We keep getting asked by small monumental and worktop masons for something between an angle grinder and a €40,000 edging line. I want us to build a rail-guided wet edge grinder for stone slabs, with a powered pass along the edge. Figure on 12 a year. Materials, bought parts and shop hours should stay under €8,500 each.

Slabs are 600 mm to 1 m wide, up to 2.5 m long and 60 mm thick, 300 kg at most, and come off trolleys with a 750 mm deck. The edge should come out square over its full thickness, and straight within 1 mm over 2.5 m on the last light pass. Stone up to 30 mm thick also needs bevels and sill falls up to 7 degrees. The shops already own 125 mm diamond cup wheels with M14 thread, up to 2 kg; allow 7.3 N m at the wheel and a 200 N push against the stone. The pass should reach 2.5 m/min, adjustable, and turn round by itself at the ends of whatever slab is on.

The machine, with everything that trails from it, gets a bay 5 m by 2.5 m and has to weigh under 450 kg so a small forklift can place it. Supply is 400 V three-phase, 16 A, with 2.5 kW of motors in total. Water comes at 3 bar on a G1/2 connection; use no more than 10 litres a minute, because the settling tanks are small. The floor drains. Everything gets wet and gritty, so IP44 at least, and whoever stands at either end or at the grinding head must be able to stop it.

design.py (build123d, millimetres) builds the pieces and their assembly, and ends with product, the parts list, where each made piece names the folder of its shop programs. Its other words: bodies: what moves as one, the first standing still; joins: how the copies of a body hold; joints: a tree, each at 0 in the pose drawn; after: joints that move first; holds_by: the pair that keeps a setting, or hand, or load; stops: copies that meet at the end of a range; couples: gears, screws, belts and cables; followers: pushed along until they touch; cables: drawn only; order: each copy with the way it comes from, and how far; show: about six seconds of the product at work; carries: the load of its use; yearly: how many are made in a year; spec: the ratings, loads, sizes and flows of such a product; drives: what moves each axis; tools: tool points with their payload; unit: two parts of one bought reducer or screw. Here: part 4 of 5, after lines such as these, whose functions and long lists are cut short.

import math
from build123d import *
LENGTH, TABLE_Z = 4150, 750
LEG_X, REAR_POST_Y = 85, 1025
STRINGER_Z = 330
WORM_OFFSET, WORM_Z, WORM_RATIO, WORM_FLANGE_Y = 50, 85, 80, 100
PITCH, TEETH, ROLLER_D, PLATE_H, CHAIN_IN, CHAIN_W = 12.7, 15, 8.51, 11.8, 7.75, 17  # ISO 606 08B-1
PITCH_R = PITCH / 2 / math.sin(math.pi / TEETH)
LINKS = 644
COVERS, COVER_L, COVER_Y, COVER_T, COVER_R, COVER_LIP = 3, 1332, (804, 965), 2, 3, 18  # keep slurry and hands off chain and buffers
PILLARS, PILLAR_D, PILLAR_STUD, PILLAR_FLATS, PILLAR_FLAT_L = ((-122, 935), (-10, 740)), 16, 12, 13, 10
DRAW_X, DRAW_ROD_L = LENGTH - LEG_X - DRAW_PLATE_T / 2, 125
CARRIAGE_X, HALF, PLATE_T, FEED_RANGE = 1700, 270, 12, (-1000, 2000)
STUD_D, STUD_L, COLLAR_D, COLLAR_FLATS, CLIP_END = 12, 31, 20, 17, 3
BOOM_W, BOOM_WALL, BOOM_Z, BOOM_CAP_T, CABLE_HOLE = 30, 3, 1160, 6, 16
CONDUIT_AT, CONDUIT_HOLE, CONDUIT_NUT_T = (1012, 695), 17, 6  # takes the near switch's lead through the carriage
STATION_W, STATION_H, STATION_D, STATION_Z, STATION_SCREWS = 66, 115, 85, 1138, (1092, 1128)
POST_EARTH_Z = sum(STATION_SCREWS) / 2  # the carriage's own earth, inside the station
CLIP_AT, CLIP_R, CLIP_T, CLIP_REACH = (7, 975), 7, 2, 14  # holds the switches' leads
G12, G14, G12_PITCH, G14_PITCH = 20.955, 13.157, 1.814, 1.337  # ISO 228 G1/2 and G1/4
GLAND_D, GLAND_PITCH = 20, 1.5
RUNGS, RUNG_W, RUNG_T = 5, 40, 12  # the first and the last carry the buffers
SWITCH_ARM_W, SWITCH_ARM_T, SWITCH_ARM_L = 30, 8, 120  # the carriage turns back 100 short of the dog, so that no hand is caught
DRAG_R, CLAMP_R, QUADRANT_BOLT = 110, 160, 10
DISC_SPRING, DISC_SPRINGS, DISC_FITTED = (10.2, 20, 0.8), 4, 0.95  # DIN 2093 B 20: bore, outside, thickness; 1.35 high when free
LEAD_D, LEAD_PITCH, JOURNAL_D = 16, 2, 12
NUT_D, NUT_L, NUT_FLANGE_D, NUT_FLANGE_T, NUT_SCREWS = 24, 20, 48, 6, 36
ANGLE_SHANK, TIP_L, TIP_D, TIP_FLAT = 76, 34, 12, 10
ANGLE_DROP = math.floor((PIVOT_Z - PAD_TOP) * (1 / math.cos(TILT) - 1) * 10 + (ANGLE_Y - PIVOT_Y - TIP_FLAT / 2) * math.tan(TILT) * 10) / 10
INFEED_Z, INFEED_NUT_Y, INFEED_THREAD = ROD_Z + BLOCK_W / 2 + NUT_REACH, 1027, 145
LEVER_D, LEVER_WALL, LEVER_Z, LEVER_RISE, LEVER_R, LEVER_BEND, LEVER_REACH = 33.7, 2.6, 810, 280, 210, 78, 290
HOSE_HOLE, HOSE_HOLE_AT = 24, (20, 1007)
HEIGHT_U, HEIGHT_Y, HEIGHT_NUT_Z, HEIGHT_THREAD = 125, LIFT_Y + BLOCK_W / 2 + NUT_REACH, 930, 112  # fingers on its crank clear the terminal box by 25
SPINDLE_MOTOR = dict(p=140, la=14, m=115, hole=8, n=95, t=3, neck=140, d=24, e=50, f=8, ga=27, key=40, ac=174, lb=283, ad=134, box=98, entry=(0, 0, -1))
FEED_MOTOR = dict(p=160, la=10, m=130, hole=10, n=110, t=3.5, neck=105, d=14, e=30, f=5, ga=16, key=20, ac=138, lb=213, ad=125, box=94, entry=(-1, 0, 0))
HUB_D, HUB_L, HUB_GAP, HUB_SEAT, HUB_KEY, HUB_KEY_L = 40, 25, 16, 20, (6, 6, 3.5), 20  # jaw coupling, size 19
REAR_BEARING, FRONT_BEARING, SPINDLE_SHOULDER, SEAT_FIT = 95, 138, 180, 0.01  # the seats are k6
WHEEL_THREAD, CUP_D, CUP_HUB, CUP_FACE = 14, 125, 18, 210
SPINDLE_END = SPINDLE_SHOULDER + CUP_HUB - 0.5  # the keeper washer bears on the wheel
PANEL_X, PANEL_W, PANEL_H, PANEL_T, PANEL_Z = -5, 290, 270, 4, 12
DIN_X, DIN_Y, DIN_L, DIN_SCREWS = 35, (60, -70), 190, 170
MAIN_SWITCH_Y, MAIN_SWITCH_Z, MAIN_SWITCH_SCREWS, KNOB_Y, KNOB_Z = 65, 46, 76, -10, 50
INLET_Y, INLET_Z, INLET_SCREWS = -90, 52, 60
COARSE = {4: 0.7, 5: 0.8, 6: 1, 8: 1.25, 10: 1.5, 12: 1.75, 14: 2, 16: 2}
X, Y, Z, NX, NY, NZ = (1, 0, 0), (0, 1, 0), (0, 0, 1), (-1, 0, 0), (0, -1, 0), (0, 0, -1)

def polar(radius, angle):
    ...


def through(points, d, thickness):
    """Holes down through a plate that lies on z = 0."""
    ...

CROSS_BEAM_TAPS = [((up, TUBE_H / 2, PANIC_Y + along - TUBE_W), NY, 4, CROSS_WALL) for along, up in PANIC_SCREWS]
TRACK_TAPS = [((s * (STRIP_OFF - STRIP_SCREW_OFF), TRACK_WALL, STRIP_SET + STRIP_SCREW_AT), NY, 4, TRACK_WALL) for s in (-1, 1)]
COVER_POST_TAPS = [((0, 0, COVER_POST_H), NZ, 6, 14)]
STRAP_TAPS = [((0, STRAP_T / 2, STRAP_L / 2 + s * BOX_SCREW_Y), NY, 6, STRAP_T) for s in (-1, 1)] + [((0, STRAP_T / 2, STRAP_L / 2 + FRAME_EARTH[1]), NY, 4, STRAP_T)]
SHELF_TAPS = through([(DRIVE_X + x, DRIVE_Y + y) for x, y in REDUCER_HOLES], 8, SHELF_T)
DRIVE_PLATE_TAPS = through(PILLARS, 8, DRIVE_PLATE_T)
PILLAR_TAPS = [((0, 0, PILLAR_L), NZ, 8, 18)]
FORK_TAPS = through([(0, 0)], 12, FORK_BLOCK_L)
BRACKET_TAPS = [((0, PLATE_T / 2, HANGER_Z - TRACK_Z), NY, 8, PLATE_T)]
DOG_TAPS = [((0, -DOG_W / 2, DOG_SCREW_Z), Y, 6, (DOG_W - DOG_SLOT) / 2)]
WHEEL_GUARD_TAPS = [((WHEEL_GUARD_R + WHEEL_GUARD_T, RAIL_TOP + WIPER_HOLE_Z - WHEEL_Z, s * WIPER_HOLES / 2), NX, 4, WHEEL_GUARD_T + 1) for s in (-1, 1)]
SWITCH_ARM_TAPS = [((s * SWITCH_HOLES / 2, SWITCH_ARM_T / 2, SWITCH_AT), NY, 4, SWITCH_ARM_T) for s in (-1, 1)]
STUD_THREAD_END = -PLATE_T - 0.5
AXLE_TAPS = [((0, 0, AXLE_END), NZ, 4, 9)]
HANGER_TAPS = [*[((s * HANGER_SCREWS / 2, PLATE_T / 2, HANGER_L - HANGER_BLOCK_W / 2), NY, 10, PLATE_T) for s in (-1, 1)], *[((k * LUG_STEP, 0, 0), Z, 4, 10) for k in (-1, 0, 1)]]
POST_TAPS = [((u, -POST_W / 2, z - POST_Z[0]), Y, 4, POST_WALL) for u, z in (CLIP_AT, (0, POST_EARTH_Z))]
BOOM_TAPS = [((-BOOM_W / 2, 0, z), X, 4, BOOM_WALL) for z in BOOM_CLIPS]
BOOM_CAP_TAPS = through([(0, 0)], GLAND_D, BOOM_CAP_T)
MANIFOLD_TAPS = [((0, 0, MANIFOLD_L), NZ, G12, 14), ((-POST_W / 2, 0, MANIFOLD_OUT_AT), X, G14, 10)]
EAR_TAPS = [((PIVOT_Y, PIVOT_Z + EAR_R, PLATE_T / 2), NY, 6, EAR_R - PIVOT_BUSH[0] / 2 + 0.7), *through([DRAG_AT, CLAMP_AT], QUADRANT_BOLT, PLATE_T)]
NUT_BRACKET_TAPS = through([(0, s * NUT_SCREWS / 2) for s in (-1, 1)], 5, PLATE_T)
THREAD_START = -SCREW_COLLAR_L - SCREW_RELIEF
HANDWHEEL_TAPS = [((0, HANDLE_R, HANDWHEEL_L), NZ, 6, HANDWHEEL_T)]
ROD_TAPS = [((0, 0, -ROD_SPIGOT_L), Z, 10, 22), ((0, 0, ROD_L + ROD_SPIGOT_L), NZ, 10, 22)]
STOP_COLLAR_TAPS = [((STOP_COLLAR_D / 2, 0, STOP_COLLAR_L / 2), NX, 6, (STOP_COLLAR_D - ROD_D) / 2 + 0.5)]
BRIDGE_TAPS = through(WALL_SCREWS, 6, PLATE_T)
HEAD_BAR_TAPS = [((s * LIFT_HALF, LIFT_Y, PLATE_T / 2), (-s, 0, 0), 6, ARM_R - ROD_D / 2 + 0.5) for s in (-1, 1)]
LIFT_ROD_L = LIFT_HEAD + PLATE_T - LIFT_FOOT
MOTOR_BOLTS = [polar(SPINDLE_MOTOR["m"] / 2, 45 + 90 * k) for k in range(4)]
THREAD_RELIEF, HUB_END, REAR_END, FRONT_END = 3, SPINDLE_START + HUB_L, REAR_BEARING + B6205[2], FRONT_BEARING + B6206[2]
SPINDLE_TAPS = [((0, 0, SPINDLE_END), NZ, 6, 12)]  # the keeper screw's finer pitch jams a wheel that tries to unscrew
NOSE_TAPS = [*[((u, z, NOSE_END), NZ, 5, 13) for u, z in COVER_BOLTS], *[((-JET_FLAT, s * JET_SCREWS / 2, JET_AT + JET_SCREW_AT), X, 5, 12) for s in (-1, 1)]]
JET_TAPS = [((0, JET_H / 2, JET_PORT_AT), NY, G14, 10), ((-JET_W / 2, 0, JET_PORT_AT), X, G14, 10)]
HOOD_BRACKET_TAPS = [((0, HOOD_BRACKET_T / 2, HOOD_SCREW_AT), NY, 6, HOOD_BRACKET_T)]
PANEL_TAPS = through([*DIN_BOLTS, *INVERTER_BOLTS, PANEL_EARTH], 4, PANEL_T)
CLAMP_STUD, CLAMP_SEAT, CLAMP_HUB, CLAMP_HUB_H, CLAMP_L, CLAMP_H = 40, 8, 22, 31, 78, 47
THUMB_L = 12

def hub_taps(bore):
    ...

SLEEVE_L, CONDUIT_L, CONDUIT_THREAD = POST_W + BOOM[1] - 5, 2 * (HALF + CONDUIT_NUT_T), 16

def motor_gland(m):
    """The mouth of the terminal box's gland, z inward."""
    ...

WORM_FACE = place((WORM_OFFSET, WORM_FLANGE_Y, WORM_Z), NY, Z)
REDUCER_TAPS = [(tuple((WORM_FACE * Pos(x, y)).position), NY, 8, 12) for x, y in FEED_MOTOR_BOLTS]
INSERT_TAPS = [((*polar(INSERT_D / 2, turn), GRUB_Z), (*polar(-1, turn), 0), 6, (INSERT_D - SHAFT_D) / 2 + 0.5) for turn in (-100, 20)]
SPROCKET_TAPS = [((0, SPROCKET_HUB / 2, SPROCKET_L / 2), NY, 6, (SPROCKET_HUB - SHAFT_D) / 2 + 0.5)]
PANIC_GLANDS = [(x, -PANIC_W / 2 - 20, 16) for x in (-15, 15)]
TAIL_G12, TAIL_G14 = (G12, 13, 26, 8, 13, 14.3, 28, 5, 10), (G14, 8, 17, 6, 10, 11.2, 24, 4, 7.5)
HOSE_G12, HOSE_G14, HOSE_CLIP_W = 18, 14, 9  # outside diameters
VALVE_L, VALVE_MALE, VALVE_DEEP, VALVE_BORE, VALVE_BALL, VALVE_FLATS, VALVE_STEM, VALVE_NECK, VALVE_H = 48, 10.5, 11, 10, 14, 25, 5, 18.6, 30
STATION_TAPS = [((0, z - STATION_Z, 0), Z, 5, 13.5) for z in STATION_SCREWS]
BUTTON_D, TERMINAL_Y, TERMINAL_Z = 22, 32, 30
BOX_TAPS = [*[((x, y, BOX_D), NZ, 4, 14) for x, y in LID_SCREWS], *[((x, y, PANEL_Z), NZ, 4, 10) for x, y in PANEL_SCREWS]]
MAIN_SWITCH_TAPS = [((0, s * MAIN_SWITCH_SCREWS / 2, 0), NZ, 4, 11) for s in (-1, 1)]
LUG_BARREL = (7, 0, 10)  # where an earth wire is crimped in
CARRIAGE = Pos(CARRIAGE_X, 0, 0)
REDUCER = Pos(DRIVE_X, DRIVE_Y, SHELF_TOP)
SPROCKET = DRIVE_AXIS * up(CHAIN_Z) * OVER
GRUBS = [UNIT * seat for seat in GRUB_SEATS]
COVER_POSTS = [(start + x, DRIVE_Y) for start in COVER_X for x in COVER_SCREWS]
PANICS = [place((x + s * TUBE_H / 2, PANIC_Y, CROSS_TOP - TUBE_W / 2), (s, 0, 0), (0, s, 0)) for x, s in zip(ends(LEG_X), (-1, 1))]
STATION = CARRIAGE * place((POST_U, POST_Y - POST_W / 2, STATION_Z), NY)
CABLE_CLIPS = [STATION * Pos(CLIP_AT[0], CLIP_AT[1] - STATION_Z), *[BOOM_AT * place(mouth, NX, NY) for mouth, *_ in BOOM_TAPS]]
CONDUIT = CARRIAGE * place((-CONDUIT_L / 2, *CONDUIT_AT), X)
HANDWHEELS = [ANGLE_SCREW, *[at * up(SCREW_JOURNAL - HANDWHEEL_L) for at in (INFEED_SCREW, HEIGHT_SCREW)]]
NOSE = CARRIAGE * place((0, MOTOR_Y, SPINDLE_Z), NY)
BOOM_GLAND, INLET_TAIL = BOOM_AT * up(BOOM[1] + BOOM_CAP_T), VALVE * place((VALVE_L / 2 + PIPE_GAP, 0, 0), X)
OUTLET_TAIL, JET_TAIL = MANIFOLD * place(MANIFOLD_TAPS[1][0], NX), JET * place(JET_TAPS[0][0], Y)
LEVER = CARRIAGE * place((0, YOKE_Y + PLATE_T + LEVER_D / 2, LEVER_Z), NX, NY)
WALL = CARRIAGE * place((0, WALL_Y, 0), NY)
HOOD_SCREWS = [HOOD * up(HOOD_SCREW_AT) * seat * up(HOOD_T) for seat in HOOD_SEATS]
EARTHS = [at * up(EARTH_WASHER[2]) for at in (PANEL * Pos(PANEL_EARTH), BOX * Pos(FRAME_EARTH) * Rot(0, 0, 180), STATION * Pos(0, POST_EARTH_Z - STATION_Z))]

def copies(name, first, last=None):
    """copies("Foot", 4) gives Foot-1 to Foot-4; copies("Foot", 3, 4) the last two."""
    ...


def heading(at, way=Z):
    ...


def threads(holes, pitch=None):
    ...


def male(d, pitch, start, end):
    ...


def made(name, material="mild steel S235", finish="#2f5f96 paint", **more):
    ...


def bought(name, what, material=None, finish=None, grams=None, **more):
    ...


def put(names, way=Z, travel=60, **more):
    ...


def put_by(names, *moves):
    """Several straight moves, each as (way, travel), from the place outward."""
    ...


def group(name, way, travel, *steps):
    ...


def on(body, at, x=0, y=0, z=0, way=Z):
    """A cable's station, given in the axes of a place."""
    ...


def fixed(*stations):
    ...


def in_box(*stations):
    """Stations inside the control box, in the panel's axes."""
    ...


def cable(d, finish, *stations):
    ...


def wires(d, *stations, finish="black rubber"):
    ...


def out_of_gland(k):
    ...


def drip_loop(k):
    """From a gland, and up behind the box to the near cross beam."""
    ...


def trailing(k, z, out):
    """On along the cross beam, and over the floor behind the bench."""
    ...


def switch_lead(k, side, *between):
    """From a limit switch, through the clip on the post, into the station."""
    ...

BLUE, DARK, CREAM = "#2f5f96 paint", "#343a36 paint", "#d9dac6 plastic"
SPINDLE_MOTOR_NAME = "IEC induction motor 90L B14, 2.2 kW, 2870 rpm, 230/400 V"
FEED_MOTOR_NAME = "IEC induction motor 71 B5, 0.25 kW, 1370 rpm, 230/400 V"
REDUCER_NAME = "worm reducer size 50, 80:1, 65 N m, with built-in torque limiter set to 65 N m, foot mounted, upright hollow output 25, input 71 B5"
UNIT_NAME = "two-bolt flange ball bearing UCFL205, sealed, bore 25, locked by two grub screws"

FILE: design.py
CHAIN_NAME = f"roller chain 08B-1, {LINKS} pitches, nickel plated, with three A1 attachment links"
IDLER_NAME = "idler sprocket 08B-1, 15 teeth, with sealed ball bearing, bore 12"
SWITCH_NAME = "limit switch with spring-return rod lever, 1 NC, 24 V 2 A, IP67"
PANIC_NAME = "emergency stop station 68 x 68, latching, 2 NC, 24 V 3 A, two glands, IP65"
COUPLING_NAME = "jaw coupling size 19, 92 Shore A spider, 10 N m, 20 N m peak, bores 24 and 20 with keyways"
VALVE_NAME = "mini ball valve G1/2, male to female, T handle, 15 bar, with thread sealant"
STATION_NAME = "push-button station IP65, start 1 NO, stop 1 NC and latching emergency stop 2 NC, 24 V 3 A"
MAIN_NAME = "four-pole residual-current circuit breaker with overcurrent trip, 400 V C16, 30 mA type B, flush mounted with gasket, front IP44"
POT_NAME = "rotary potentiometer 10k linear with centre detent, sealed, M7 bush, with knob 20"

pieces = {}
for entry in [
    *map(made, ["Base beam", "End cap", "Foot", "Anchor tab", "Front leg", "Rear post", "Table post", "Drive post", "Shelf stub", "Stringer", "Guide tube", "Rung",
                "Draw plate", "Rail", "Rail ridge", "Brace", "Brace pad", "Bearer hanger", "Bearer", "Table tube", "Table tie", "Drive guard", "Chain shield", "Fork plate", "Carriage floor", "Cheek",
                "End plate", "Quadrant plate", "Angle pad", "Hub cap", "Cradle plate", "Cradle web", "Slide block", "Rod lug", "Motor plate", "Yoke", "Lever", "Handlebar", "Splash wall"]),
    *[made(name, threads=threads(taps)) for name, taps in [
        ("Shelf", SHELF_TAPS), ("Fork block", FORK_TAPS), ("Drive plate", DRIVE_PLATE_TAPS), ("Box strap", STRAP_TAPS), ("Chain track", TRACK_TAPS), ("Cover post", COVER_POST_TAPS), ("Stop bracket", BRACKET_TAPS),
        ("Wheel guard", WHEEL_GUARD_TAPS), ("Cross beam", CROSS_BEAM_TAPS), ("Switch arm", SWITCH_ARM_TAPS), ("Post", POST_TAPS), ("Boom", BOOM_TAPS), ("Boom cap", BOOM_CAP_TAPS), ("Cradle ear", EAR_TAPS),
        ("Nut bracket", NUT_BRACKET_TAPS), ("Bridge plate", BRIDGE_TAPS), ("Head bar", HEAD_BAR_TAPS), ("Hood bracket", HOOD_BRACKET_TAPS)]],
    *[made(name, finish="zinc steel", threads=threads(taps)) for name, taps in [("Chain hanger", HANGER_TAPS), ("Stop collar", STOP_COLLAR_TAPS)]],
    made("Hanger block", finish="zinc steel"),
    made("Drive shaft", "steel C45", "blackened steel"),
    made("Wear strip", "HDPE", "black plastic"),
    made("Chain cover", "aluminium 5052-H32"),
    made("Trip dog", "aluminium 6061-T6", "aluminium", threads=threads(DOG_TAPS)),
    *[made(name, "steel C45", "zinc steel") for name in ("Guide wheel", "Plain wheel")],
    *[made(name, "alloy steel 42CrMo4", "zinc steel", threads=male(STUD_D, COARSE[STUD_D], -STUD_L, STUD_THREAD_END) + threads(taps)) for name, taps in (("Wheel axle", AXLE_TAPS), ("Eccentric pin", []))],
    made("Guard pillar", "free-cutting steel 11SMnPb30", "zinc steel", threads=threads(PILLAR_TAPS) + male(8, COARSE[8], -PILLAR_STUD, -2.5)),
    *[made(name, "rubber NBR", "black rubber") for name in ("Wiper", "Ridge wiper")],
    made("Water manifold", "stainless steel 304", threads=threads(MANIFOLD_TAPS)),
    made("Pivot pin", "stainless steel 303", "stainless steel"),
    made("Friction washer", "phenolic laminate", "brown plastic"),
    made("Lead nut", "phosphor bronze", "bronze", threads=threads([((0, 0, NUT_FLANGE_T), NZ, LEAD_D, NUT_L + NUT_FLANGE_T)])),
    made("Angle screw", "stainless steel 303", "stainless steel", threads=male(LEAD_D, LEAD_PITCH, TIP_L - ANGLE_SHANK, 0)),
    *[made(name, "stainless steel 303", "stainless steel", threads=male(LEAD_D, LEAD_PITCH, THREAD_START - length, THREAD_START)) for name, length in (("Height screw", HEIGHT_THREAD), ("Infeed screw", INFEED_THREAD))],
    made("Handwheel", "aluminium 6061-T6", "aluminium", threads=threads(HANDWHEEL_TAPS)),
    made("Slide rod", "steel C45", "chrome", threads=threads(ROD_TAPS)),
    made("Lift rod", "steel C45", "chrome"),
    made("Nose cover", "aluminium 6061-T6", "aluminium"),
    made("Nose housing", "aluminium 6061-T6", threads=threads(NOSE_TAPS)),
    made("Spindle", "stainless steel 304", "stainless steel", threads=threads(SPINDLE_TAPS) + male(WHEEL_THREAD, COARSE[WHEEL_THREAD], SPINDLE_SHOULDER + THREAD_RELIEF, SPINDLE_END)),
    made("Nozzle block", "brass C360", "brass", threads=threads(JET_TAPS)),
    made("Hood", "aluminium 5052-H32", "#8d968c paint", inside="black paint"),
    made("Mounting panel", "galvanised steel DX51D", "zinc steel", threads=threads(PANEL_TAPS)),

    *[bought(name, size) for size, names in {
        "ISO4017 M8x20": ["Feed motor bolt"], "ISO4017 M8x25": ["Reducer bolt"], "ISO4017 M12x45": ["Flange bearing bolt"], "ISO4017 M12x55": ["Idler bolt"],
        "ISO4762 M4x12": ["Inlet screw", "Stop station screw"], "ISO4762 M4x45": ["Lid screw"], "ISO4762 M5x16": ["Station screw"],
        "ISO4762 M6x12": ["Box screw"], "ISO7380 M4x8": ["Earth screw", "Mounting rail screw", "Inverter screw"], "ISO7380 M4x12": ["Panel screw", "Main switch screw"],
        "ISO4026 M6x5": ["Flange bearing grub screw"], "ISO4032 M4": ["Inlet nut"], "ISO4032 M12": ["Flange bearing nut", "Draw nut"], "ISO7040 M10": ["Drag nut"], "ISO7040 M12": ["Idler nut", "Axle nut"],
        "ISO7089 M8": ["Reducer washer"], "ISO7089 M10": ["Hanger washer", "Drag washer"], "ISO7089 M12": ["Flange bearing washer", "Axle washer"], f"ROD M12x{DRAW_ROD_L}": ["Draw rod"]}.items() for name in names],
    *[bought(name, f"{size} with thread lock", finish="stainless steel" if size.endswith("A2") else None) for size, names in {  # on what turns, or what the wheel shakes
        "ISO4762 M4x8": ["Chain screw", "Clip screw"], "ISO4762 M4x30 A2": ["Limit switch screw"], "ISO4762 M5x16 A2": ["Lead nut screw", "Nose cover screw"], "ISO4762 M5x40 A2": ["Nozzle block screw"],
        "ISO4762 M8x35": ["Nose screw"], "ISO4762 M10x25": ["Rod screw"], "ISO4762 M10x50": ["Hanger screw"], "ISO4017 M10x60": ["Drag bolt"],
        "ISO7380 M4x8 A2": ["Wiper screw", "Hub cap screw"], "ISO7380 M4x12 A2": ["Strip screw"], "ISO7380 M6x12 A2": ["Hood screw", "Wall screw", "Chain cover screw", "Keeper screw"], "ISO7380 M8x16": ["Guard screw"],
        "ISO4026 M5x6": ["Coupling set screw"], "ISO4026 M6x10": ["Sprocket set screw", "Pivot set screw", "Collar set screw", "Lift rod set screw"]}.items() for name in names],
    *[bought(name, "large washer ISO 7093 M6 x 18", "stainless steel 304", "stainless steel", 3) for name in ("Hood washer", "Keeper washer")],
    bought("Box washer", "bonded sealing washer M6 x 16, stainless with EPDM face", "stainless steel 304", "stainless steel", 2),
    *[bought(name, "heavy hardened washer DIN 6340 10.5 x 28 x 4", "steel C45", "zinc steel", 16) for name in ("Rod washer", "Pressure washer")],
    bought("Disc spring", "disc spring DIN 2093 B, 20 x 10.2 x 0.8, 748 N, 1.35 high when free, stainless", "stainless spring steel 301", "stainless steel", 1.5),
    bought("Clamping lever", "adjustable clamping lever M10 x 40, lever 78 mm, zinc", "zinc", "black paint", 140, threads=male(QUADRANT_BOLT, COARSE[QUADRANT_BOLT], 0, -CLAMP_STUD)),
    bought("Dog thumb screw", "knurled thumb screw M6 x 12, with collar, head 24 x 15", "stainless steel 303", "stainless steel", 28, threads=male(6, COARSE[6], 0, -THUMB_L)),
    bought("Tube plug", "ribbed plug for 100 x 50 tube", "LDPE", "black plastic", 24),
    bought("Cross beam plug", "ribbed plug for 100 x 50 tube, wall 5", "LDPE", "black plastic", 23),
    bought("Lever plug", "push-in plug for 33.7 pipe", "rubber EPDM", "black rubber", 5),
    bought("Hose grommet", "open grommet for a 24 hole in 2 mm sheet, bore 16", "rubber EPDM", "black rubber", 3),
    bought("Cable sleeve", "insulating bush, conduit 16 x 13, 125 long", "PVC", "grey plastic", 12),
    bought("Conduit", f"galvanised steel conduit 16 x 13, {CONDUIT_L} long, both ends threaded M16 x 1.5 and rounded inside", "zinc steel", "zinc steel", 295,
           threads=male(CABLE_HOLE, GLAND_PITCH, CONDUIT_THREAD, 0) + male(CABLE_HOLE, GLAND_PITCH, CONDUIT_L - CONDUIT_THREAD, CONDUIT_L)),
    bought("Conduit nut", "conduit locknut M16 x 1.5, 22 across flats", "brass", "nickel", 11, threads=threads(through([(0, 0)], CABLE_HOLE, CONDUIT_NUT_T), GLAND_PITCH)),
    bought("Cable clip", "rubber-lined P clip for a 10 mm cable, M4", "zinc steel", "zinc steel", 7),
    bought("Reducer case", REDUCER_NAME, "cast iron", DARK, 7200, threads=threads(REDUCER_TAPS)),
    bought("Reducer worm", REDUCER_NAME, "case-hardening steel 16MnCr5", "steel", 700),
    bought("Reducer wheel", REDUCER_NAME, "phosphor bronze", "bronze", 1100),
    bought("Feed motor housing", FEED_MOTOR_NAME, "aluminium", DARK, 5500),
    bought("Feed motor cowl", FEED_MOTOR_NAME, "mild steel", DARK, 180),
    bought("Feed motor shaft", FEED_MOTOR_NAME, "steel C45", "steel", 540),
    bought("Spindle motor housing", SPINDLE_MOTOR_NAME, "aluminium", "#27497c paint", 13200, threads=threads([((u, z, 0), NZ, 8, SPINDLE_MOTOR["la"]) for u, z in MOTOR_BOLTS])),
    bought("Spindle motor cowl", SPINDLE_MOTOR_NAME, "mild steel", BLUE, 450),
    bought("Spindle motor shaft", SPINDLE_MOTOR_NAME, "steel C45", "steel", 1350),
    bought("Reducer key", "parallel key DIN6885 A 8 x 7 x 50, steel C45", "steel C45", "bright steel", 21),
    bought("Sprocket key", "parallel key DIN6885 A 8 x 7 x 25, steel C45", "steel C45", "bright steel", 10),
    bought("Spindle key", "parallel key DIN6885 A 6 x 6 x 20, steel C45", "steel C45", "bright steel", 5),
    *[bought(f"{where} coupling hub", COUPLING_NAME, "sintered steel", "grey steel", grams, threads=threads(hub_taps(bore))) for where, bore, grams in (("Motor", SPINDLE_MOTOR["d"], 165), ("Spindle", HUB_SEAT, 195))],
    bought("Coupling spider", COUPLING_NAME, "TPU", "orange plastic", 8),
    bought("Sprocket", "sprocket 08B-1, 15 teeth, bore 25, keyway 8", "steel C45", "steel", 303, threads=threads(SPROCKET_TAPS)),
    bought("Flange bearing housing", UNIT_NAME, "cast iron", "green paint", 535),
    bought("Flange bearing insert", UNIT_NAME, "bearing steel 100Cr6", "bright steel", 86, threads=threads(INSERT_TAPS)),
    bought("Feed chain", CHAIN_NAME, "steel", "grey steel", 5720),
    bought("Chain lug", CHAIN_NAME, "steel", "grey steel", 5),
    bought("Idler sprocket", IDLER_NAME, "steel C45", "steel", 170),
    bought("Idler sleeve", IDLER_NAME, "bearing steel 100Cr6", "bright steel", 55),
    bought("Guard knob", "star knob 36 with long neck, M8x14 stud", "aluminium", "aluminium", 55, threads=male(8, COARSE[8], 0, -14)),
    bought("Buffer", "rubber buffer 40 x 40, M8 stud", "rubber NR", "black rubber", 75, threads=male(8, COARSE[8], 0, -10)),
    bought("Limit switch", SWITCH_NAME, "zinc", "#d5d8d6 paint", 110),
    bought("Limit switch feeler", SWITCH_NAME, "stainless steel 304", "stainless steel", 20),
    bought("Stop station", PANIC_NAME, "PC V0", "yellow plastic", 150),
    bought("Stop station button", PANIC_NAME, "PA6", "red plastic", 14),
    bought("Axle circlip", "shaft circlip DIN 471 15 x 1, groove 14.3 x 1.1", "spring steel", "blackened spring steel", 0.7, flexible=True),
    bought("Rear spindle circlip", "shaft circlip DIN 471 25 x 1.2, groove 23.9 x 1.3", "spring steel", "blackened spring steel", 1.8, flexible=True),
    bought("Front spindle circlip", "shaft circlip DIN 471 30 x 1.5, groove 28.6 x 1.6", "spring steel", "blackened spring steel", 3.3, flexible=True),
    *[bought(f"{where} bearing {which} ring", f"ball bearing {size}-2RS", "bearing steel 100Cr6", "bright steel", grams)
      for where, size, masses in (("Wheel", 6202, (14, 31)), ("Rear", 6205, (40, 90)), ("Front", 6206, (60, 140))) for which, grams in zip(("inner", "outer"), masses)],
    bought("Pivot bush", "flanged sintered bush 15 x 21 x 15, flange 27 x 3", "sintered bronze", "bronze", 21),
    bought("Screw bush", "flanged sintered bush 12 x 18 x 20, flange 24 x 3", "sintered bronze", "bronze", 23),
    bought("Slide bush", "sintered bush 25 x 32 x 25", "sintered bronze", "bronze", 51),
    *[bought(name, "slotted spring pin ISO 8752 4 x 24, heavy duty", "spring steel", "oiled spring steel", 1.4) for name in ("Handwheel pin", "Stop pin")],
    bought("Handwheel handle", "machine handle 22 x 38, M6 stud with thread lock", "bakelite", "#b0281e plastic", 18, threads=male(6, COARSE[6], 0, -9)),
    bought("Grip", "rubber handle grip for 25 mm tube, 125 long", "rubber EPDM", "black rubber", 45),
    bought("Nozzle", "jointed coolant hose 1/4 inch, G1/4 foot with thread sealant, round nozzle 6", "acetal (POM)", "blue plastic", 22, threads=male(G14, G14_PITCH, 0, -8)),
    bought("Slinger", "rubber slinger ring 36 x 60 x 2", "rubber NBR", "black rubber", 5),
    bought("Diamond cup wheel", "diamond grinding cup wheel 125, M14, wet", "steel", "#c4cfdb paint", 950, threads=threads([((0, 0, 0), Z, WHEEL_THREAD, CUP_HUB)])),
    bought("Water valve", VALVE_NAME, "brass", "nickel", 95, threads=[{"male": True, "d": G12, "pitch": G12_PITCH, "from": [-VALVE_L / 2, 0, 0], "to": [VALVE_MALE - VALVE_L / 2, 0, 0]}, *threads([((VALVE_L / 2, 0, 0), NX, G12, VALVE_DEEP)])]),
    bought("Water valve handle", VALVE_NAME, "aluminium", BLUE, 8),
    bought("Inlet hose tail", "hose barb fitting G1/2, hose 13 mm, straight, brass", "brass", "brass", 74, threads=male(G12, G12_PITCH, -G12_PITCH, -TAIL_G12[1])),
    bought("Pipe washer", "flat sealing washer for G1/2, 21 x 26 x 3", "rubber EPDM", "black rubber", 1),
    bought("Hose tail", "hose barb fitting G1/4, hose 10 mm, straight, brass, with thread sealant", "brass", "brass", 24, threads=male(G14, G14_PITCH, -G14_PITCH, -TAIL_G14[1])),
    bought("Inlet hose end", "water hose 13 x 18, its end on the barbs", "rubber EPDM", "#2f9c74 plastic", 4),
    bought("Hose end", "water hose 10 x 14, its end on the barbs", "rubber EPDM", "black rubber", 2),
    bought("Inlet hose clip", "worm-drive hose clip DIN 3017 12 to 22 x 9, A2", "stainless steel 304", "stainless steel", 11),
    bought("Hose clip", "worm-drive hose clip DIN 3017 10 to 16 x 9, A2", "stainless steel 304", "stainless steel", 9),
    bought("Button station", STATION_NAME, "ABS V0", "#c9cfc8 plastic", 260, threads=threads(STATION_TAPS)),
    bought("Start button", STATION_NAME, "PA6", "green plastic", 8),
    bought("Stop button", STATION_NAME, "PA6", "black plastic", 8),
    bought("Emergency stop button", STATION_NAME, "PA6", "red plastic", 14),
    bought("Control box", "wall enclosure 400 x 330 x 98, IP65, holes cut to order", "ABS V0", CREAM, 900, threads=threads(BOX_TAPS)),
    bought("Control box lid", "enclosure lid 400 x 330 x 47 with gasket, IP65", "ABS V0", CREAM, 650),
    bought("Earth lock washer", "serrated lock washer DIN 6798 A M4", "spring steel", "zinc steel", 0.2),
    bought("Earth lug", "upright crimp ring lug M4, 1.5 to 2.5 mm2", "copper", "tin", 1),
    bought("Mounting rail", f"top-hat rail EN 60715 35 x 7.5, {DIN_L} long", "zinc steel", "zinc steel", 65),
    bought("Inverter", "frequency inverter 400 V 0.4 kW 1.5 A, with safe torque off", "PC-ABS V0", "dark grey plastic", 900),
    bought("Motor breaker", "motor protection breaker 400 V, 4 to 6.3 A, with auxiliary contact, rail clip", "PA6 V0", "grey plastic", 260),
    bought("Contactor", "contactor 400 V 9 A, coil 24 V DC with suppressor, rail clip", "PA6 V0", "grey plastic", 480),
    bought("Feed breaker", "compact three-pole miniature circuit breaker 400 V C6, rail clip", "PA6 V0", "light grey plastic", 240),
    bought("Power supply", "power supply 230 V to 24 V 0.63 A 15 W, fused and current limited, rail clip", "PC V0", "dark grey plastic", 80),
    bought("Phase relay", "phase sequence and phase loss relay 3 x 400 V, 1 changeover contact 5 A, rail clip", "PC V0", "grey plastic", 80),
    bought("Safety relay", "two-channel emergency stop relay 24 V DC 2 W, 3 NO 6 A, rail clip", "PA6 V0", "yellow plastic", 180),
    bought("Logic relay", "programmable logic relay 24 V DC 3 W, 8 inputs of which 2 analogue, 4 relay outputs 8 A, rail clip", "PC V0", "light grey plastic", 170),
    bought("Terminal row", "14 terminal blocks 2.5 mm2 with earth terminals, 500 V 24 A, rail clip", "PA6 V0", "grey plastic", 130),
    bought("Main switch", MAIN_NAME, "PC V0", "#e4e7e0 plastic", 380, threads=threads(MAIN_SWITCH_TAPS)),
    bought("Main switch toggle", MAIN_NAME, "PA6", "#33383a plastic", 8),
    bought("Potentiometer", POT_NAME, "zinc steel", "zinc steel", 7, threads=male(7, 0.75, 1, 7)),
    bought("Speed knob", POT_NAME, "ABS", "black plastic", 5),
    bought("Potentiometer nut", "panel nut M7 x 0.75", "brass", "nickel", 1, threads=threads([((0, 0, 0), Z, 7, 2.5)], 0.75)),
    bought("Cable gland", "cable gland M20 x 1.5, cable 6 to 12 mm, nylon, IP68", "PA6", "black plastic", 13, threads=male(GLAND_D, GLAND_PITCH, 0, -10)),
    bought("Gland nut", "gland locknut M20 x 1.5", "PA6", "black plastic", 2, threads=threads([((0, 0, 0), Z, GLAND_D, 6)])),
    bought("Mains inlet", "CEE appliance inlet 400 V 16 A, 3P + N + E, with phase inverter, IP44", "PA6", "red plastic", 140),
]:
    pieces.update(entry)

# MIG welds, as (one copy, the copies welded to it); guide tubes, rails, ridge and track are stitch welded, the stainless manifold with 309L wire.
END_PLATES = ["End plate-1", "Quadrant plate-1"]
welds = [
    *[(f"Base beam-{k}", [*copies("End cap", 2 * k - 1, 2 * k), *copies("Foot", 2 * k - 1, 2 * k), f"Front leg-{k}", f"Rear post-{k}", f"Brace-{k}", f"Brace pad-{k}"]) for k in (1, 2)],
    *[(f"Foot-{k}", [f"Anchor tab-{k}"]) for k in (1, 2, 3, 4)], *[(f"Brace-{k}", [f"Brace pad-{k}"]) for k in (1, 2)],
    *[(f"Cross beam-{k}", [f"Front leg-{k}", f"Rear post-{k}", f"Table post-{k}", *copies("Guide tube", 2)]) for k in (1, 2)],
    ("Drive post-1", ["Base beam-1", "Cross beam-1", "Shelf-1"]), ("Shelf stub-1", ["Base beam-1", "Shelf-1"]),
    ("Cross beam-1", ["Drive plate-1", "Box strap-2"]), ("Front leg-1", ["Box strap-1"]), ("Draw plate-1", ["Cross beam-2", *copies("Guide tube", 2)]),
    ("Chain shield-1", ["Drive plate-1", "Guide tube-1"]), *[(block, copies("Fork plate", 2)) for block in copies("Fork block", 2)],
    ("Stringer-1", copies("Rear post", 2)), ("Chain track-1", ["Chain shield-1", *copies("Rung", RUNGS), *copies("Cover post", len(COVER_POSTS))]),
    *[(f"Guide tube-{k}", [*copies("Rung", RUNGS), f"Rail-{k}"]) for k in (1, 2)], ("Rail-1", ["Rail ridge-1"]),
    ("Rung-1", ["Stop bracket-1"]), (f"Rung-{RUNGS}", ["Stop bracket-2"]), ("Guide tube-1", copies("Bearer hanger", 2)),
    *[(f"Bearer-{k}", [f"Bearer hanger-{k}", f"Brace-{k}", "Guide tube-1", *copies("Table tube", 2)]) for k in (1, 2)],
    ("Table tube-1", [*copies("Front leg", 2), "Table tie-1"]), ("Table tube-2", [*copies("Table post", 2), "Table tie-1"]),
    ("Carriage floor-1", [*copies("Cheek", 2), *END_PLATES, "Angle pad-1"]),
    *[(f"Cheek-{k}", [*END_PLATES, *copies("Wheel guard", 2 * k - 1, 2 * k)]) for k in (1, 2)],
    *[(plate, [arm]) for plate, arm in zip(END_PLATES, copies("Switch arm", 2))],
    ("Post-1", ["Quadrant plate-1", "Boom-1", "Water manifold-1"]), ("Boom-1", ["Boom cap-1"]),
    ("Cradle plate-1", [*copies("Cradle ear", 2), *copies("Cradle web", 2)]), *[(f"Cradle web-{k}", [f"Slide block-{k}"]) for k in (1, 2)],
    *[(base, [bracket]) for base, bracket in zip(("Cradle ear-1", "Slide block-2", "Slide block-4"), copies("Nut bracket", 3))],
    ("Bridge plate-1", ["Head bar-1", *copies("Rod lug", 2)]), ("Motor plate-1", copies("Slide block", 3, 4)),
    ("Lever-1", ["Yoke-1", "Handlebar-1"]), ("Splash wall-1", copies("Hood bracket", 4)),
]
WHEELS = [*copies("Guide wheel", 2), *copies("Plain wheel", 2)]
INNER, OUTER = copies("Wheel bearing inner ring", 10), copies("Wheel bearing outer ring", 10)
UPPER_DEVICES, LOWER_DEVICES = ["Motor breaker-1", "Contactor-1", "Feed breaker-1", "Power supply-1"], ["Phase relay-1", "Safety relay-1", "Logic relay-1", "Terminal row-1"]
# Sintered bushes (s7 in H7), spring pins and ribbed plugs are drawn at their fitted size, without their oversize
presses = [
    ("Feed motor shaft-1", "Reducer worm-1"),  # a keyed push fit, j6 in H7, held endwise by the motor's own bearings
    ("Stop pin-1", "Angle screw-1"), ("Lever plug-1", "Lever-1"), ("Cable sleeve-1", "Post-1"),
    ("Inlet hose end-1", "Inlet hose tail-1"), *zip(copies("Hose end", 2), copies("Hose tail", 2)),
    *zip(copies("Tube plug", 8), [name for name in (*copies("Table tube", 2), *copies("Guide tube", 2)) for _ in range(2)]), *zip(copies("Cross beam plug", 2), copies("Cross beam", 2)),
    *zip(OUTER, [wheel for wheel in WHEELS for _ in range(2)]),
    *zip(copies("Pivot bush", 2), END_PLATES), *zip(copies("Screw bush", 2), ("Yoke-1", "Head bar-1")),
    *zip(copies("Slide bush", 8), [block for block in copies("Slide block", 4) for _ in range(2)]),
    *zip(copies("Handwheel pin", 3), copies("Handwheel", 3)), *[(grip, "Handlebar-1") for grip in copies("Grip", 2)],
    *[(part, "Spindle-1") for part in ("Rear bearing inner ring-1", "Front bearing inner ring-1", "Slinger-1")],
]
clamps = [
    ("Inlet hose clip-1", "Inlet hose end-1"), *zip(copies("Hose clip", 2), copies("Hose end", 2)),
    *[(device, "Mounting rail-1") for device in UPPER_DEVICES], *[(device, "Mounting rail-2") for device in LOWER_DEVICES],
]


def crank(k):
    return [f"Handwheel-{k}", f"Handwheel pin-{k}", f"Handwheel handle-{k}"]


# The buttons and the main switch's toggle move in their units, but are listed with them
bodies = {
    "frame": [],
    "feed rotor": ["Feed motor shaft-1", "Reducer worm-1"],
    "drive shaft": ["Drive shaft-1", "Reducer wheel-1", "Reducer key-1", "Sprocket key-1", "Sprocket-1", "Sprocket set screw-1", "Flange bearing insert-1", *copies("Flange bearing grub screw", 2)],
    "idler": ["Idler sprocket-1"], "speed knob": ["Speed knob-1"],
    "carriage": ["Carriage floor-1", *copies("Cheek", 2), *END_PLATES, "Angle pad-1", *copies("Wheel guard", 4), *copies("Switch arm", 2), "Post-1", "Boom-1", "Boom cap-1",
                 "Water manifold-1", *copies("Wheel axle", 4), *copies("Eccentric pin", 2), *copies("Axle washer", 6), *copies("Axle nut", 6), *INNER, *copies("Axle circlip", 6),
                 *copies("Hub cap", 4), *copies("Hub cap screw", 4), *copies("Ridge wiper", 2), *copies("Wiper", 2), *copies("Wiper screw", 8), *copies("Limit switch", 2), *copies("Limit switch screw", 4), "Conduit-1", *copies("Conduit nut", 2),
                 "Chain hanger-1", "Hanger block-1", *copies("Hanger washer", 2), *copies("Hanger screw", 2), *copies("Chain lug", 3), *copies("Chain screw", 3), "Water valve-1", "Pipe washer-1", "Inlet hose tail-1",
                 "Hose tail-1", "Button station-1", "Start button-1", "Stop button-1", "Emergency stop button-1", *copies("Station screw", 2), *copies("Pivot bush", 2), "Cable gland-5",
                 "Cable sleeve-1", *copies("Cable clip", 3), *copies("Clip screw", 3), "Earth lock washer-3", "Earth lug-3", "Earth screw-3", "Inlet hose end-1", "Inlet hose clip-1", "Hose end-1", "Hose clip-1"],
    **{f"wheel {k + 1}": [wheel, *OUTER[2 * k:2 * k + 2]] for k, wheel in enumerate(WHEELS)},
    "front roller": [OUTER[8]], "rear roller": [OUTER[9]], "valve handle": ["Water valve handle-1"], "near feeler": ["Limit switch feeler-1"], "far feeler": ["Limit switch feeler-2"],
    "cradle": ["Cradle plate-1", *copies("Cradle ear", 2), *copies("Cradle web", 2), *copies("Pivot pin", 2), *copies("Pivot set screw", 2), *copies("Nut bracket", 2), *copies("Slide block", 2), *copies("Slide bush", 4),
               *copies("Lead nut", 2), *copies("Lead nut screw", 4), *copies("Friction washer", 4), *copies("Pressure washer", 2), "Drag bolt-1", *copies("Disc spring", DISC_SPRINGS), "Drag washer-1", "Drag nut-1"],
    "clamping lever": ["Clamping lever-1"],
    "angle screw": ["Angle screw-1", "Stop pin-1", *crank(1)],
    "head": ["Bridge plate-1", "Head bar-1", *copies("Rod lug", 2), *copies("Lift rod", 2), *copies("Lift rod set screw", 2), *copies("Slide rod", 2), *copies("Rod washer", 4), *copies("Rod screw", 4),
             "Stop collar-1", "Collar set screw-1", "Yoke-1", *copies("Screw bush", 2), "Lever-1", "Lever plug-1", "Handlebar-1", *copies("Grip", 2),
             "Splash wall-1", "Hose grommet-1", *copies("Wall screw", 4), *copies("Hood bracket", 4), "Hood-1", *copies("Hood washer", 4), *copies("Hood screw", 4)],
    "infeed screw": ["Infeed screw-1", *crank(2)],
    "height screw": ["Height screw-1", *crank(3)],
    "saddle": ["Motor plate-1", *copies("Slide block", 3, 4), *copies("Slide bush", 5, 8), "Nut bracket-3", "Lead nut-3", *copies("Lead nut screw", 5, 6), "Spindle motor housing-1", "Spindle motor cowl-1",
               "Nose housing-1", *copies("Nose screw", 4), "Rear bearing outer ring-1", "Front bearing outer ring-1", "Nose cover-1", *copies("Nose cover screw", 4),
               "Nozzle block-1", *copies("Nozzle block screw", 2), "Nozzle-1", "Hose tail-2", "Hose end-2", "Hose clip-2"],
    "spindle": ["Spindle motor shaft-1", "Motor coupling hub-1", "Coupling spider-1", "Spindle coupling hub-1", *copies("Coupling set screw", 2), "Spindle-1", "Spindle key-1",
                "Rear bearing inner ring-1", "Front bearing inner ring-1", "Rear spindle circlip-1", "Front spindle circlip-1", "Slinger-1", "Diamond cup wheel-1", "Keeper washer-1", "Keeper screw-1"],
}

ANGLE_TURNS, CLAMP_OPEN = round(360 / LEAD_PITCH * ANGLE_DROP), -90
FEED_PER_DEGREE = math.radians(PITCH_R)
FEED_SPEED = 1370 / WORM_RATIO / 60 * TEETH * PITCH  # mm a second at 50 Hz


def fit_crank(k, way):
    return [put(f"Handwheel-{k}", way, 30), put(f"Handwheel pin-{k}", heading(HANDWHEELS[k - 1], X), 55), put(f"Handwheel handle-{k}", way, 15)]


order = [
    *[step for k, inward in ((1, X), (2, NX)) for step in group(
        f"end frame {k}", [-v for v in inward], 300,
        put(f"Base beam-{k}"), put(f"End cap-{2 * k - 1}", NY), put(f"End cap-{2 * k}", Y), put(copies("Foot", 2 * k - 1, 2 * k), NZ),
        put(f"Anchor tab-{2 * k - 1}", NY), put(f"Anchor tab-{2 * k}", Y), put([f"Front leg-{k}", f"Rear post-{k}", f"Brace pad-{k}"]),
        *([put(["Drive post-1", "Shelf stub-1"]), put("Shelf-1", NX, 280)] if k == 1 else []), put(f"Cross beam-{k}", Z, 240), put(f"Table post-{k}"),
        *([put(["Drive plate-1", *copies("Box strap", 2)], NX), put("Chain shield-1")] if k == 1 else []))
      + ([put("Stringer-1", X)] if k == 1 else [])],
    put(copies("Guide tube", 2), Z, 100), put("Draw plate-1", Z, 110), put(copies("Rung", RUNGS), Z, 120), put("Chain track-1", Z, 100),
    put([*copies("Cover post", len(COVER_POSTS)), *copies("Stop bracket", 2)], Z, 70), put(copies("Rail", 2)), put("Rail ridge-1"),
    put("Brace-1", X), put("Brace-2", NX), put(copies("Bearer hanger", 2), NY), put(copies("Bearer", 2), Z, 80),
    put("Table tube-1"), put("Table tube-2"), put("Table tie-1"), put(copies("Tube plug", 8)[::2], NX), put(copies("Tube plug", 8)[1::2], X), put(copies("Cross beam plug", 2), Y),

    *group("gearmotor", NX, 320,
           put(["Reducer case-1", "Reducer worm-1", "Reducer wheel-1"]), put(["Feed motor housing-1", "Feed motor cowl-1", "Feed motor shaft-1"], Y),
           *[put_by(f"Feed motor bolt-{k + 1}", (Y, 20), (heading(WORM_FACE, (*polar(1, 45 + 90 * k), 0)), 70)) for k in range(4)]),
    *[put_by(copies(f"Reducer {part}", first, first + 1), (Z, 30), (way, 200)) for first, way in ((1, NX), (3, X)) for part in ("washer", "bolt")],
    *group("output", Z, 480, put("Drive shaft-1"), put("Reducer key-1", Y, 10)),

    put(["Flange bearing housing-1", "Flange bearing insert-1"], Z, 90), put(copies("Flange bearing washer", 2), Z, 20), put(copies("Flange bearing bolt", 2)),
    put(copies("Flange bearing washer", 3, 4), NZ, 30), put(copies("Flange bearing nut", 2), NZ, 30), *[put(f"Flange bearing grub screw-{k + 1}", heading(at), 12) for k, at in enumerate(GRUBS)],
    put("Sprocket key-1", Y, 10), put("Sprocket-1", Z, 45), put("Sprocket set screw-1", heading(SPROCKET, Y), 15),
    put(copies("Wear strip", 2), Z, 70), put(copies("Strip screw", 2), Z, 60),
    {"group": "tensioner", "steps": [put("Fork plate-1"), put(copies("Fork block", 2)), put("Fork plate-2"), put(["Idler sprocket-1", "Idler sleeve-1"], Y, 90), put("Idler bolt-1"), put("Idler nut-1", NZ, 25),
                                     put("Draw rod-1", X, 25), put("Draw nut-1", X, 110), put("Draw nut-2", X, 55)]},
    put_by("@tensioner", (NX, 38), (Z, 150)), put("Draw nut-3", X, 45), {"put": ["Feed chain-1", *copies("Chain lug", 3)], "in_place": "wound"},
    put("Chain hanger-1", Z, 80), put_by(copies("Chain screw", 3), (NY, 20), (Z, 100)), put("Hanger block-1"), put("Buffer-1", X, 20), put("Buffer-2", NX, 20),
    put(copies("Guard pillar", 2), Z, 20), put("Drive guard-1", Z, 260), put(["Guard knob-1", "Guard screw-1"], Z, 25),
    put(copies("Chain cover", COVERS)), put(copies("Chain cover screw", len(COVER_POSTS)), Z, 15),

    *group("carriage", X, LENGTH - CARRIAGE_X + HALF + SWITCH_ARM_L + 30,
           put("Carriage floor-1"), put("Angle pad-1"), put("End plate-1", NX), put("Quadrant plate-1", X), put("Cheek-1", NY), put("Cheek-2", Y),
           put(copies("Wheel guard", 2), NY), put(copies("Wheel guard", 3, 4), Y), put("Switch arm-1", NX), put(["Switch arm-2", "Post-1"], X), put("Boom-1", Y), put("Boom cap-1", Y), put("Water manifold-1"),
           put("Pivot bush-1", X, 20), put("Pivot bush-2", NX, 20),
           *[step for k, way in ((1, NY), (2, Y)) for step in (
               put([*copies("Wheel axle", 2 * k - 1, 2 * k), f"Eccentric pin-{k}"], way, 80),
               *[put_by([*copies(f"Axle {part}", 2 * k - 1, 2 * k), f"Axle {part}-{k + 4}"], ([-v for v in way], reach), (Z, 130)) for part, reach in (("washer", 20), ("nut", 17))],
               *[step for w in (2 * k - 2, 2 * k - 1) for step in group(f"wheel {w + 1}", way, 50, put(WHEELS[w]), put([INNER[2 * w], OUTER[2 * w]], [-v for v in way], 20), put([INNER[2 * w + 1], OUTER[2 * w + 1]], way, 20))],
               put([INNER[k + 7], OUTER[k + 7]], way, 20), put([*copies("Axle circlip", 2 * k - 1, 2 * k), f"Axle circlip-{k + 4}"], way, 10),
               put(copies("Hub cap", 2 * k - 1, 2 * k), way, 10), put(copies("Hub cap screw", 2 * k - 1, 2 * k), way, 15))],
           put("Conduit-1", X, CONDUIT_L + 10), put("Conduit nut-1", NX, 10), put("Conduit nut-2", X, 10)),
    *[step for k, way in ((1, NX), (2, X)) for step in (put([f"Ridge wiper-{k}", f"Wiper-{k}"], way, 20), put([f"Wiper screw-{2 * k + n}" for n in (-1, 0, 3, 4)], way, 15))],
    put(copies("Hanger washer", 2), Z, 10), put(copies("Hanger screw", 2), Z, 55),
    *[put([f"Limit switch-{k}", f"Limit switch feeler-{k}"], Z, 20) for k in (1, 2)], put(copies("Limit switch screw", 4), Z, 35),
    put(copies("Trip dog", 2), Z, 40), put(copies("Dog thumb screw", 2), NY, 15),

    *group("cradle", Z, 160,
           put("Cradle plate-1"), put([*copies("Cradle ear", 2), *copies("Cradle web", 2)]), put(copies("Slide block", 2)), put(copies("Nut bracket", 2)),
           put(["Slide bush-1", "Slide bush-3"], Y, 30), put(["Slide bush-2", "Slide bush-4"], NY, 30),
           put("Lead nut-1", NZ, 30), put(copies("Lead nut screw", 2), NZ, 20), put("Lead nut-2", Y, 30), put(copies("Lead nut screw", 3, 4), Y, 20),
           *group("angle screw", Z, 70, put("Angle screw-1"), *fit_crank(1, Z)), put("Stop pin-1", Y, 40)),
    put("Pivot pin-1", NX, 35), put("Pivot pin-2", X, 35), put(copies("Pivot set screw", 2), Z, 20),
    put(["Friction washer-1", "Friction washer-3"], Z, 100), put_by("Drag bolt-1", (NX, 62), (NY, 40), (Z, 150)), put(["Friction washer-2", "Friction washer-4"], X, 35), put(copies("Pressure washer", 2), X, 30),
    *[put(disc, X, 30) for disc in copies("Disc spring", DISC_SPRINGS)], put("Drag washer-1", X, 25), put("Drag nut-1", X, 25), put("Clamping lever-1", X, 45),
    {"group": "saddle", "steps": [
        put("Motor plate-1"), put("Slide block-3", NX), put("Slide block-4", X), put("Nut bracket-3", Y),
        put(["Slide bush-5", "Slide bush-7"], NZ, 30), put(["Slide bush-6", "Slide bush-8"], Z, 30), put("Lead nut-3", Z, 30), put(copies("Lead nut screw", 5, 6), Z, 20), put("Height screw-1", Z, 110),
        *group("motor", Y, 80, put(["Spindle motor housing-1", "Spindle motor cowl-1", "Spindle motor shaft-1"]), put("Motor coupling hub-1", NY, 35), put("Coupling set screw-1", NZ, 15), put("Coupling spider-1", NY, 20)),
        put("Nose housing-1", NY, 70), put(copies("Nose screw", 4), NY, 40),
        *group("spindle", NY, 120, put("Spindle-1"), put(["Front bearing inner ring-1", "Front bearing outer ring-1"], Y, 95), put("Front spindle circlip-1", Y, 80),
               put(["Rear bearing inner ring-1", "Rear bearing outer ring-1"], Y, 50), put("Rear spindle circlip-1", Y, 35), put("Spindle key-1", Z, 10), put("Spindle coupling hub-1", Y, 30), put("Coupling set screw-2", NZ, 15)),
        put("Nose cover-1", NY, 50), put(copies("Nose cover screw", 4), NY, 20), put("Slinger-1", NY, 35)]},
    *group("head", NY, 200,
           put("Bridge plate-1"), put(["Head bar-1", *copies("Rod lug", 2)], Y), put("Screw bush-2", Z, 25), put_by("@saddle", (NZ, 55), (Y, 180)),
           put(copies("Lift rod", 2), Z, LIFT_ROD_L + 20), put("Lift rod set screw-1", NX, 15), put("Lift rod set screw-2", X, 15), *fit_crank(3, Z),
           put(copies("Slide rod", 2), Y, 20), put(copies("Rod washer", 2), NY, 10), put(copies("Rod screw", 2), NY, 30), put("Stop collar-1", Y, 250), put("Collar set screw-1", X, 15)),
    put("Infeed screw-1", Y, 70),
    *group("yoke", Y, 60, put("Yoke-1"), put("Lever-1", Y), put("Handlebar-1", heading(LEVER, (*polar(1, 90 - LEVER_BEND), 0))), put("Grip-1", NX, 130), put("Grip-2", X, 130), put("Lever plug-1", NZ, 20), put("Screw bush-1", Y, 25)),
    put(copies("Rod washer", 3, 4), Y, 10), put(copies("Rod screw", 3, 4), Y, 30), *fit_crank(2, Y),
    *group("splash wall", Z, 200, put("Splash wall-1"), put(copies("Hood bracket", 4), NY), put("Hose grommet-1", NY, 10)), put(copies("Wall screw", 4), NY, 20),
    *group("nozzle", NX, 30, put("Nozzle block-1"), put("Hose tail-2", Z, 15), put("Hose end-2", Z, 30), put("Hose clip-2", Z, 25)), put(copies("Nozzle block screw", 2), NX, 42), put("Nozzle-1", NX, 15),
    put("Diamond cup wheel-1", NY, 25), put("Keeper washer-1", NY, 20), put("Keeper screw-1", NY, 25), put("Hood-1", Z, 220),
    *[put(f"Hood {part}-{k + 1}", heading(at), 15) for k, at in enumerate(HOOD_SCREWS) for part in ("washer", "screw")],
    put(["Water valve-1", "Water valve handle-1"], Y, 20), put("Pipe washer-1", Y, 10), put("Inlet hose tail-1", Y, 20), put("Hose tail-1", NX, 15), put("Cable gland-5", Y, 15),
    put("Inlet hose end-1", Y, 35), put("Inlet hose clip-1", Y, 25), put("Hose end-1", NX, 30), put("Hose clip-1", NX, 25), put("Cable sleeve-1", NY, 130),
    *[put(f"{part}-{k + 1}", heading(at), 20) for k, at in enumerate(CABLE_CLIPS) for part in ("Cable clip", "Clip screw")], *[put(f"Earth {part}-3", NY, 15) for part in ("lock washer", "lug", "screw")],
    put(["Button station-1", "Start button-1", "Stop button-1", "Emergency stop button-1"], NY, 20), put(copies("Station screw", 2), Y, 55),
    *[step for k, way in ((1, NX), (2, X)) for step in (put([f"Stop station-{k}", f"Stop station button-{k}"], way, 20), put(copies("Stop station screw", 2 * k - 1, 2 * k), way, 60))],

    *group("control box", NX, 100,
           put("Control box-1"), put(["Main switch-1", "Main switch toggle-1"], Y, 40), put(copies("Main switch screw", 2), NY, 15),
           put(["Potentiometer-1"], Y, 30), put("Potentiometer nut-1", NY, 25), put("Speed knob-1", NY, 20), put(copies("Cable gland", 4), NZ, 20), put(copies("Gland nut", 4), Z, 15),
           put("Mains inlet-1", Y, 35), put(copies("Inlet screw", 4), Y, 20), put(copies("Inlet nut", 4), NY, 10),
           *group("panel", NX, 120, put("Mounting panel-1"), put(copies("Mounting rail", 2), NX, 20), put(copies("Mounting rail screw", 4), NX, 15),
                  *[put(device, NY, 200) for device in UPPER_DEVICES + LOWER_DEVICES], put("Inverter-1", NX, 20), put(copies("Inverter screw", 2), NX, 15)),
           put(copies("Panel screw", 4), NX, 15)),
    put(copies("Box washer", 4), NX, 15), put(copies("Box screw", 4), NX, 20), *[put(copies(f"Earth {part}", 2), NX, 120) for part in ("lock washer", "lug", "screw")],
    put("Control box lid-1", NX, 60), put(copies("Lid screw", 4), NX, 50),
]

# Supply: 400 V, 3P + N + E, 16 A, from the CEE inlet through the main switch (C16, 30 mA). Bundles in the box are 1.5 mm2 (power) and 0.75 mm2 (control).
#   400 V, 4.6 A: motor breaker, contactor, terminals, and one unbroken rubber cable (4 x 1.5) to the spindle motor.
#   400 V, 1.5 A: feed breaker, inverter (limited to the motor's 0.8 A), feed motor cable (4 x 1), feed motor. The phase relay watches the same three phases.
#   230 V, 0.2 A: feed breaker and neutral, power supply.
#   24 V, 0.4 A: safety relay, logic relay and contactor coil. The carriage cable (12 x 0.75) takes only 24 V to the station and on to both limit switches (2 x 0.75).
#   Three emergency stops, on the carriage and on each end frame (4 x 0.75), lie in series in both channels of the safety relay. It breaks the contactor's coil
#   and the inverter's safe-torque-off input. Nothing restarts when a stop is released or the power returns.
#   The contactor's coil also runs through the motor breaker's contact and the phase relay, which closes only if the wheel will turn anticlockwise as seen from
#   the table, so that its thread tightens. If it stays open, the inlet's phase inverter is turned.
#   The logic relay reads start, stop, both limit switches and the feed knob, and works the contactor and the inverter's forward and back inputs.
#   The knob rests at nought and must pass it after every stop. With the wheel at rest it jogs the carriage left or right, as far as a dog. With the wheel
#   running it sets the first direction and the speed, and each dog turns the carriage back. A switch that stays open for 2 s, as with a broken lead, stops both drives.
#   If a switch fails shut, the hanger meets its buffer under the cover, the reducer's clutch slips at 2100 N, and the logic relay stops a pass that takes too long.
#   Earth: inlet, earth terminals, panel, frame, carriage post and both motors. There are no brakes, encoders or separate fans.
cables = [
    cable(9, "black rubber", *in_box(((-108, -23, 70), NY), ((-60, -128, 85), (1, -0.3, 0)), ((40, -118, 80), X)), *out_of_gland(0),
          *fixed(((-40, 260, 140), (0, 1, -0.6)), ((-50, 560, 50), (-0.1, 1, 0)), ((-110, 900, 70), (-0.3, 1, 0.1))), on("frame", REDUCER * WORM_FACE * motor_gland(FEED_MOTOR))),
    cable(8, "black rubber", *in_box(((-29, -115, 40), NY), ((-60, -128, 60), NX)), *drip_loop(1)[:-1], *fixed(((150, 200, 400), Y), ((100, 440, 415), (-1, 1, 0))), on("frame", PANICS[0], *PANIC_GLANDS[1], Y)),
    cable(8, "black rubber", on("frame", PANICS[0], *PANIC_GLANDS[0], NY),
          *fixed(((100, 580, 415), (1, 1, 0)), ((160, 900, 415), Y), ((330, REAR_POST_Y, STRINGER_Z + 30), X), ((3800, REAR_POST_Y, STRINGER_Z + 30), X), ((4030, 850, 415), NY), ((4050, 580, 415), (1, -1, 0))),
          on("frame", PANICS[1], *PANIC_GLANDS[1], Y)),
    cable(10, "black rubber", *in_box(((112, -94, 25), NY), ((20, -140, 25), NX), ((-85, -118, 45), NX)), *trailing(2, 490, 0),
          on("carriage", CABLE_CLIPS[2], -300, 580, 10, (1, -0.3, 0)), *[on("carriage", at, -CLIP_REACH, y, CLIP_R, NY) for at, y in ((CABLE_CLIPS[2], 7), (CABLE_CLIPS[1], -7))],
          on("carriage", CABLE_CLIPS[1], -75, -45, 45, (-1, 0.3, 0.6)), on("saddle", NOSE * motor_gland(SPINDLE_MOTOR), 70, 25, -70, NX), on("saddle", NOSE * motor_gland(SPINDLE_MOTOR))),
    cable(11, "black rubber", *in_box(((75, -94, 25), NY), ((0, -130, 10), NX), ((-135, -105, 35), (-1, 0, 0.5))), *trailing(3, 510, 15),
          on("carriage", BOOM_GLAND, 0, 560, 300, NY), on("carriage", BOOM_GLAND, z=30, way=NZ), on("carriage", STATION, 0, BOOM_Z - STATION_Z, TERMINAL_Z)),
    switch_lead(0, -2.5, on("carriage", CARRIAGE, -300, 930, 700, Y), *[on("carriage", CONDUIT, z=z) for z in (-3, CONDUIT_L + 3)], on("carriage", CARRIAGE, 325, 900, 712, NY), on("carriage", CARRIAGE, 300, 864, 790, Z)),
    switch_lead(1, 2.5, on("carriage", CARRIAGE, 288, 862, 780, Z)),
    cable(HOSE_G12, "#2f9c74 plastic", *fixed(((375, 1488, 9), X), ((1626, 1719, 9), (1, 0.3, 0)), ((1860, 1830, 9), X), ((1918, 1720, 9), (-0.5, -1, 0)), ((1900, 1610, 9), X), ((2156, 1804, 9), (1, 0.2, 0)),
                                              ((2786, 1795, 9), X), ((3927, 1830, 9), X), ((4206, 1709, 9), (0, -1, 0.35))),
          on("carriage", INLET_TAIL, 0, -620, 380, Y), on("carriage", INLET_TAIL, z=36, way=NZ)),
    cable(HOSE_G14, "black rubber", on("carriage", OUTLET_TAIL, z=30), on("head", WALL, HOSE_HOLE_AT[0], 1075, -85, NY), on("head", WALL, *HOSE_HOLE_AT, -30), on("head", WALL, *HOSE_HOLE_AT, 10),
          on("head", WALL, -25, 1005, 75, NX), on("saddle", JET_TAIL, z=30, way=NZ)),
    wires(8, ((-175, INLET_Y, 40), X), ((-72, -32, 22), (1, 1, 0)), ((-40, -12, 20), X), ((120, -12, 20), X), ((173, 20, 25), Y)),  # inlet to main switch
    wires(6, ((173, 110, 40), Y), ((130, 140, 40), NX), ((0, 140, 40), NX), ((-30, 104.5, 40), NY)),  # main switch to motor breaker
    wires(6, ((54, 19, 42), NY), ((10, -6, 66), NX), ((-66, 30, 80), Y), ((-66, 105, 80), Y), ((-88, 128, 75), NX), ((-108, 103, 70), NY)),  # feed breaker to inverter
    wires(6, ((-35, 15.5, 45), NY), ((-12, -3, 45), X), ((10, 21.5, 45), Y)),  # motor breaker to contactor
    wires(6, ((12, 98.5, 55), Y), ((70, 125, 70), X), ((112, 60, 60), NY), ((112, -46, 25), NY)),  # contactor to terminals
    wires(6, ((165, 110, 25), Y), ((110, 128, 25), NX), ((54, 101, 25), NY)),  # main switch to feed breaker
    wires(2.5, ((66, 19, 35), NY), ((72, 5, 35), X), ((78, 15, 35), Y)),  # feed breaker to power supply
    wires(2.5, ((181, 110, 15), Y), ((140, 128, 15), NX), ((110, 60, 15), NY), ((100, 3, 28), NX), ((87, 15, 35), Y), finish="blue plastic"),  # neutral
    wires(4, ((83, 105, 35), Y), ((95, 117, 38), X), ((104, 60, 42), NY), ((94, -46, 25), NY), finish="blue plastic"),  # 24 V pair to the terminals
    wires(4, ((42, 19, 30), NY), ((0, 4, 28), NX), ((-50, -25, 30), NY)),  # feed breaker to phase relay
    wires(2.5, ((-50, -115, 40), NY), ((-42, -124, 30), X), ((-35, -115, 25), Y), finish="blue plastic"),  # phase relay to safety relay
    wires(4, ((-24, -25, 55), Y), ((0, -8, 58), X), ((28, 21.5, 55), Y), finish="blue plastic"),  # safety relay to motor breaker's contact and contactor coil
    wires(4, ((-29, -25, 40), Y), ((20, -10, 42), X), ((76, -46, 30), NY), finish="blue plastic"),  # safety relay to the terminals: 24 V and the carriage's stop
    wires(5, ((25, -25, 30), Y), ((42, -12, 32), X), ((58, -46, 25), NY), finish="blue plastic"),  # logic relay to the terminals: 24 V, buttons and limit switches
    wires(2.5, ((0, -115, 30), NY), ((-12, -124, 30), NX), ((-23, -115, 30), Y), finish="blue plastic"),  # logic relay's spindle output, into the coil's circuit
    wires(4, ((20, -115, 35), NY), ((-30, -130, 48), NX), ((-85, -23, 95), Y), finish="blue plastic"),  # logic relay to the inverter: forward and back
    wires(4, ((-35, -25, 62), Y), ((-55, -14, 75), NX), ((-74, 0, 85), NX), finish="blue plastic"),  # safety relay to the inverter's safe-torque-off input
    wires(4, ((188.5, KNOB_Y, KNOB_Z - PANEL_Z - PANEL_T), NX), ((100, -15, 85), NX), ((-60, -15, 105), NX), ((-95, -45, 100), NX), ((-125, -23, 95), Y), finish="grey plastic"),  # potentiometer to the inverter
    wires(2.5, ((188.5, KNOB_Y - 5, KNOB_Z - PANEL_Z - PANEL_T), NX), ((60, -5, 52), NX), ((8, -25, 35), NY), finish="grey plastic"),  # and to the logic relay
    wires(3, ((-175, INLET_Y - 12, 40), X), ((-100, -135, 15), X), ((50, -125, 15), X), ((60, -94, 20), Y), finish="green plastic"),  # earth: inlet, panel, frame and carriage
    cable(3, "green plastic", on("frame", EARTHS[0], *LUG_BARREL), *in_box(((-85, -105, 28), (1, -1, 0)), ((-60, -120, 8), X), ((35, -120, 8), X), ((48, -94, 15), Y))),
    cable(3, "green plastic", on("frame", EARTHS[1], *LUG_BARREL), *in_box(((140, -112, 20), NX), ((95, -94, 15), Y))),
    cable(3, "green plastic", on("carriage", EARTHS[2], *LUG_BARREL), on("carriage", STATION, LUG_BARREL[0], POST_EARTH_Z - STATION_Z, TERMINAL_Z)),
]

product = {
    "name": "Rail-guided stone edge grinder",
    "yearly": 12,
    "pieces": pieces,
    "bodies": bodies,
    "joins": [*[[a, b, "weld"] for a, others in welds for b in others], *[[a, b, "press"] for a, b in presses], *[[a, b, "clamp"] for a, b in clamps]],
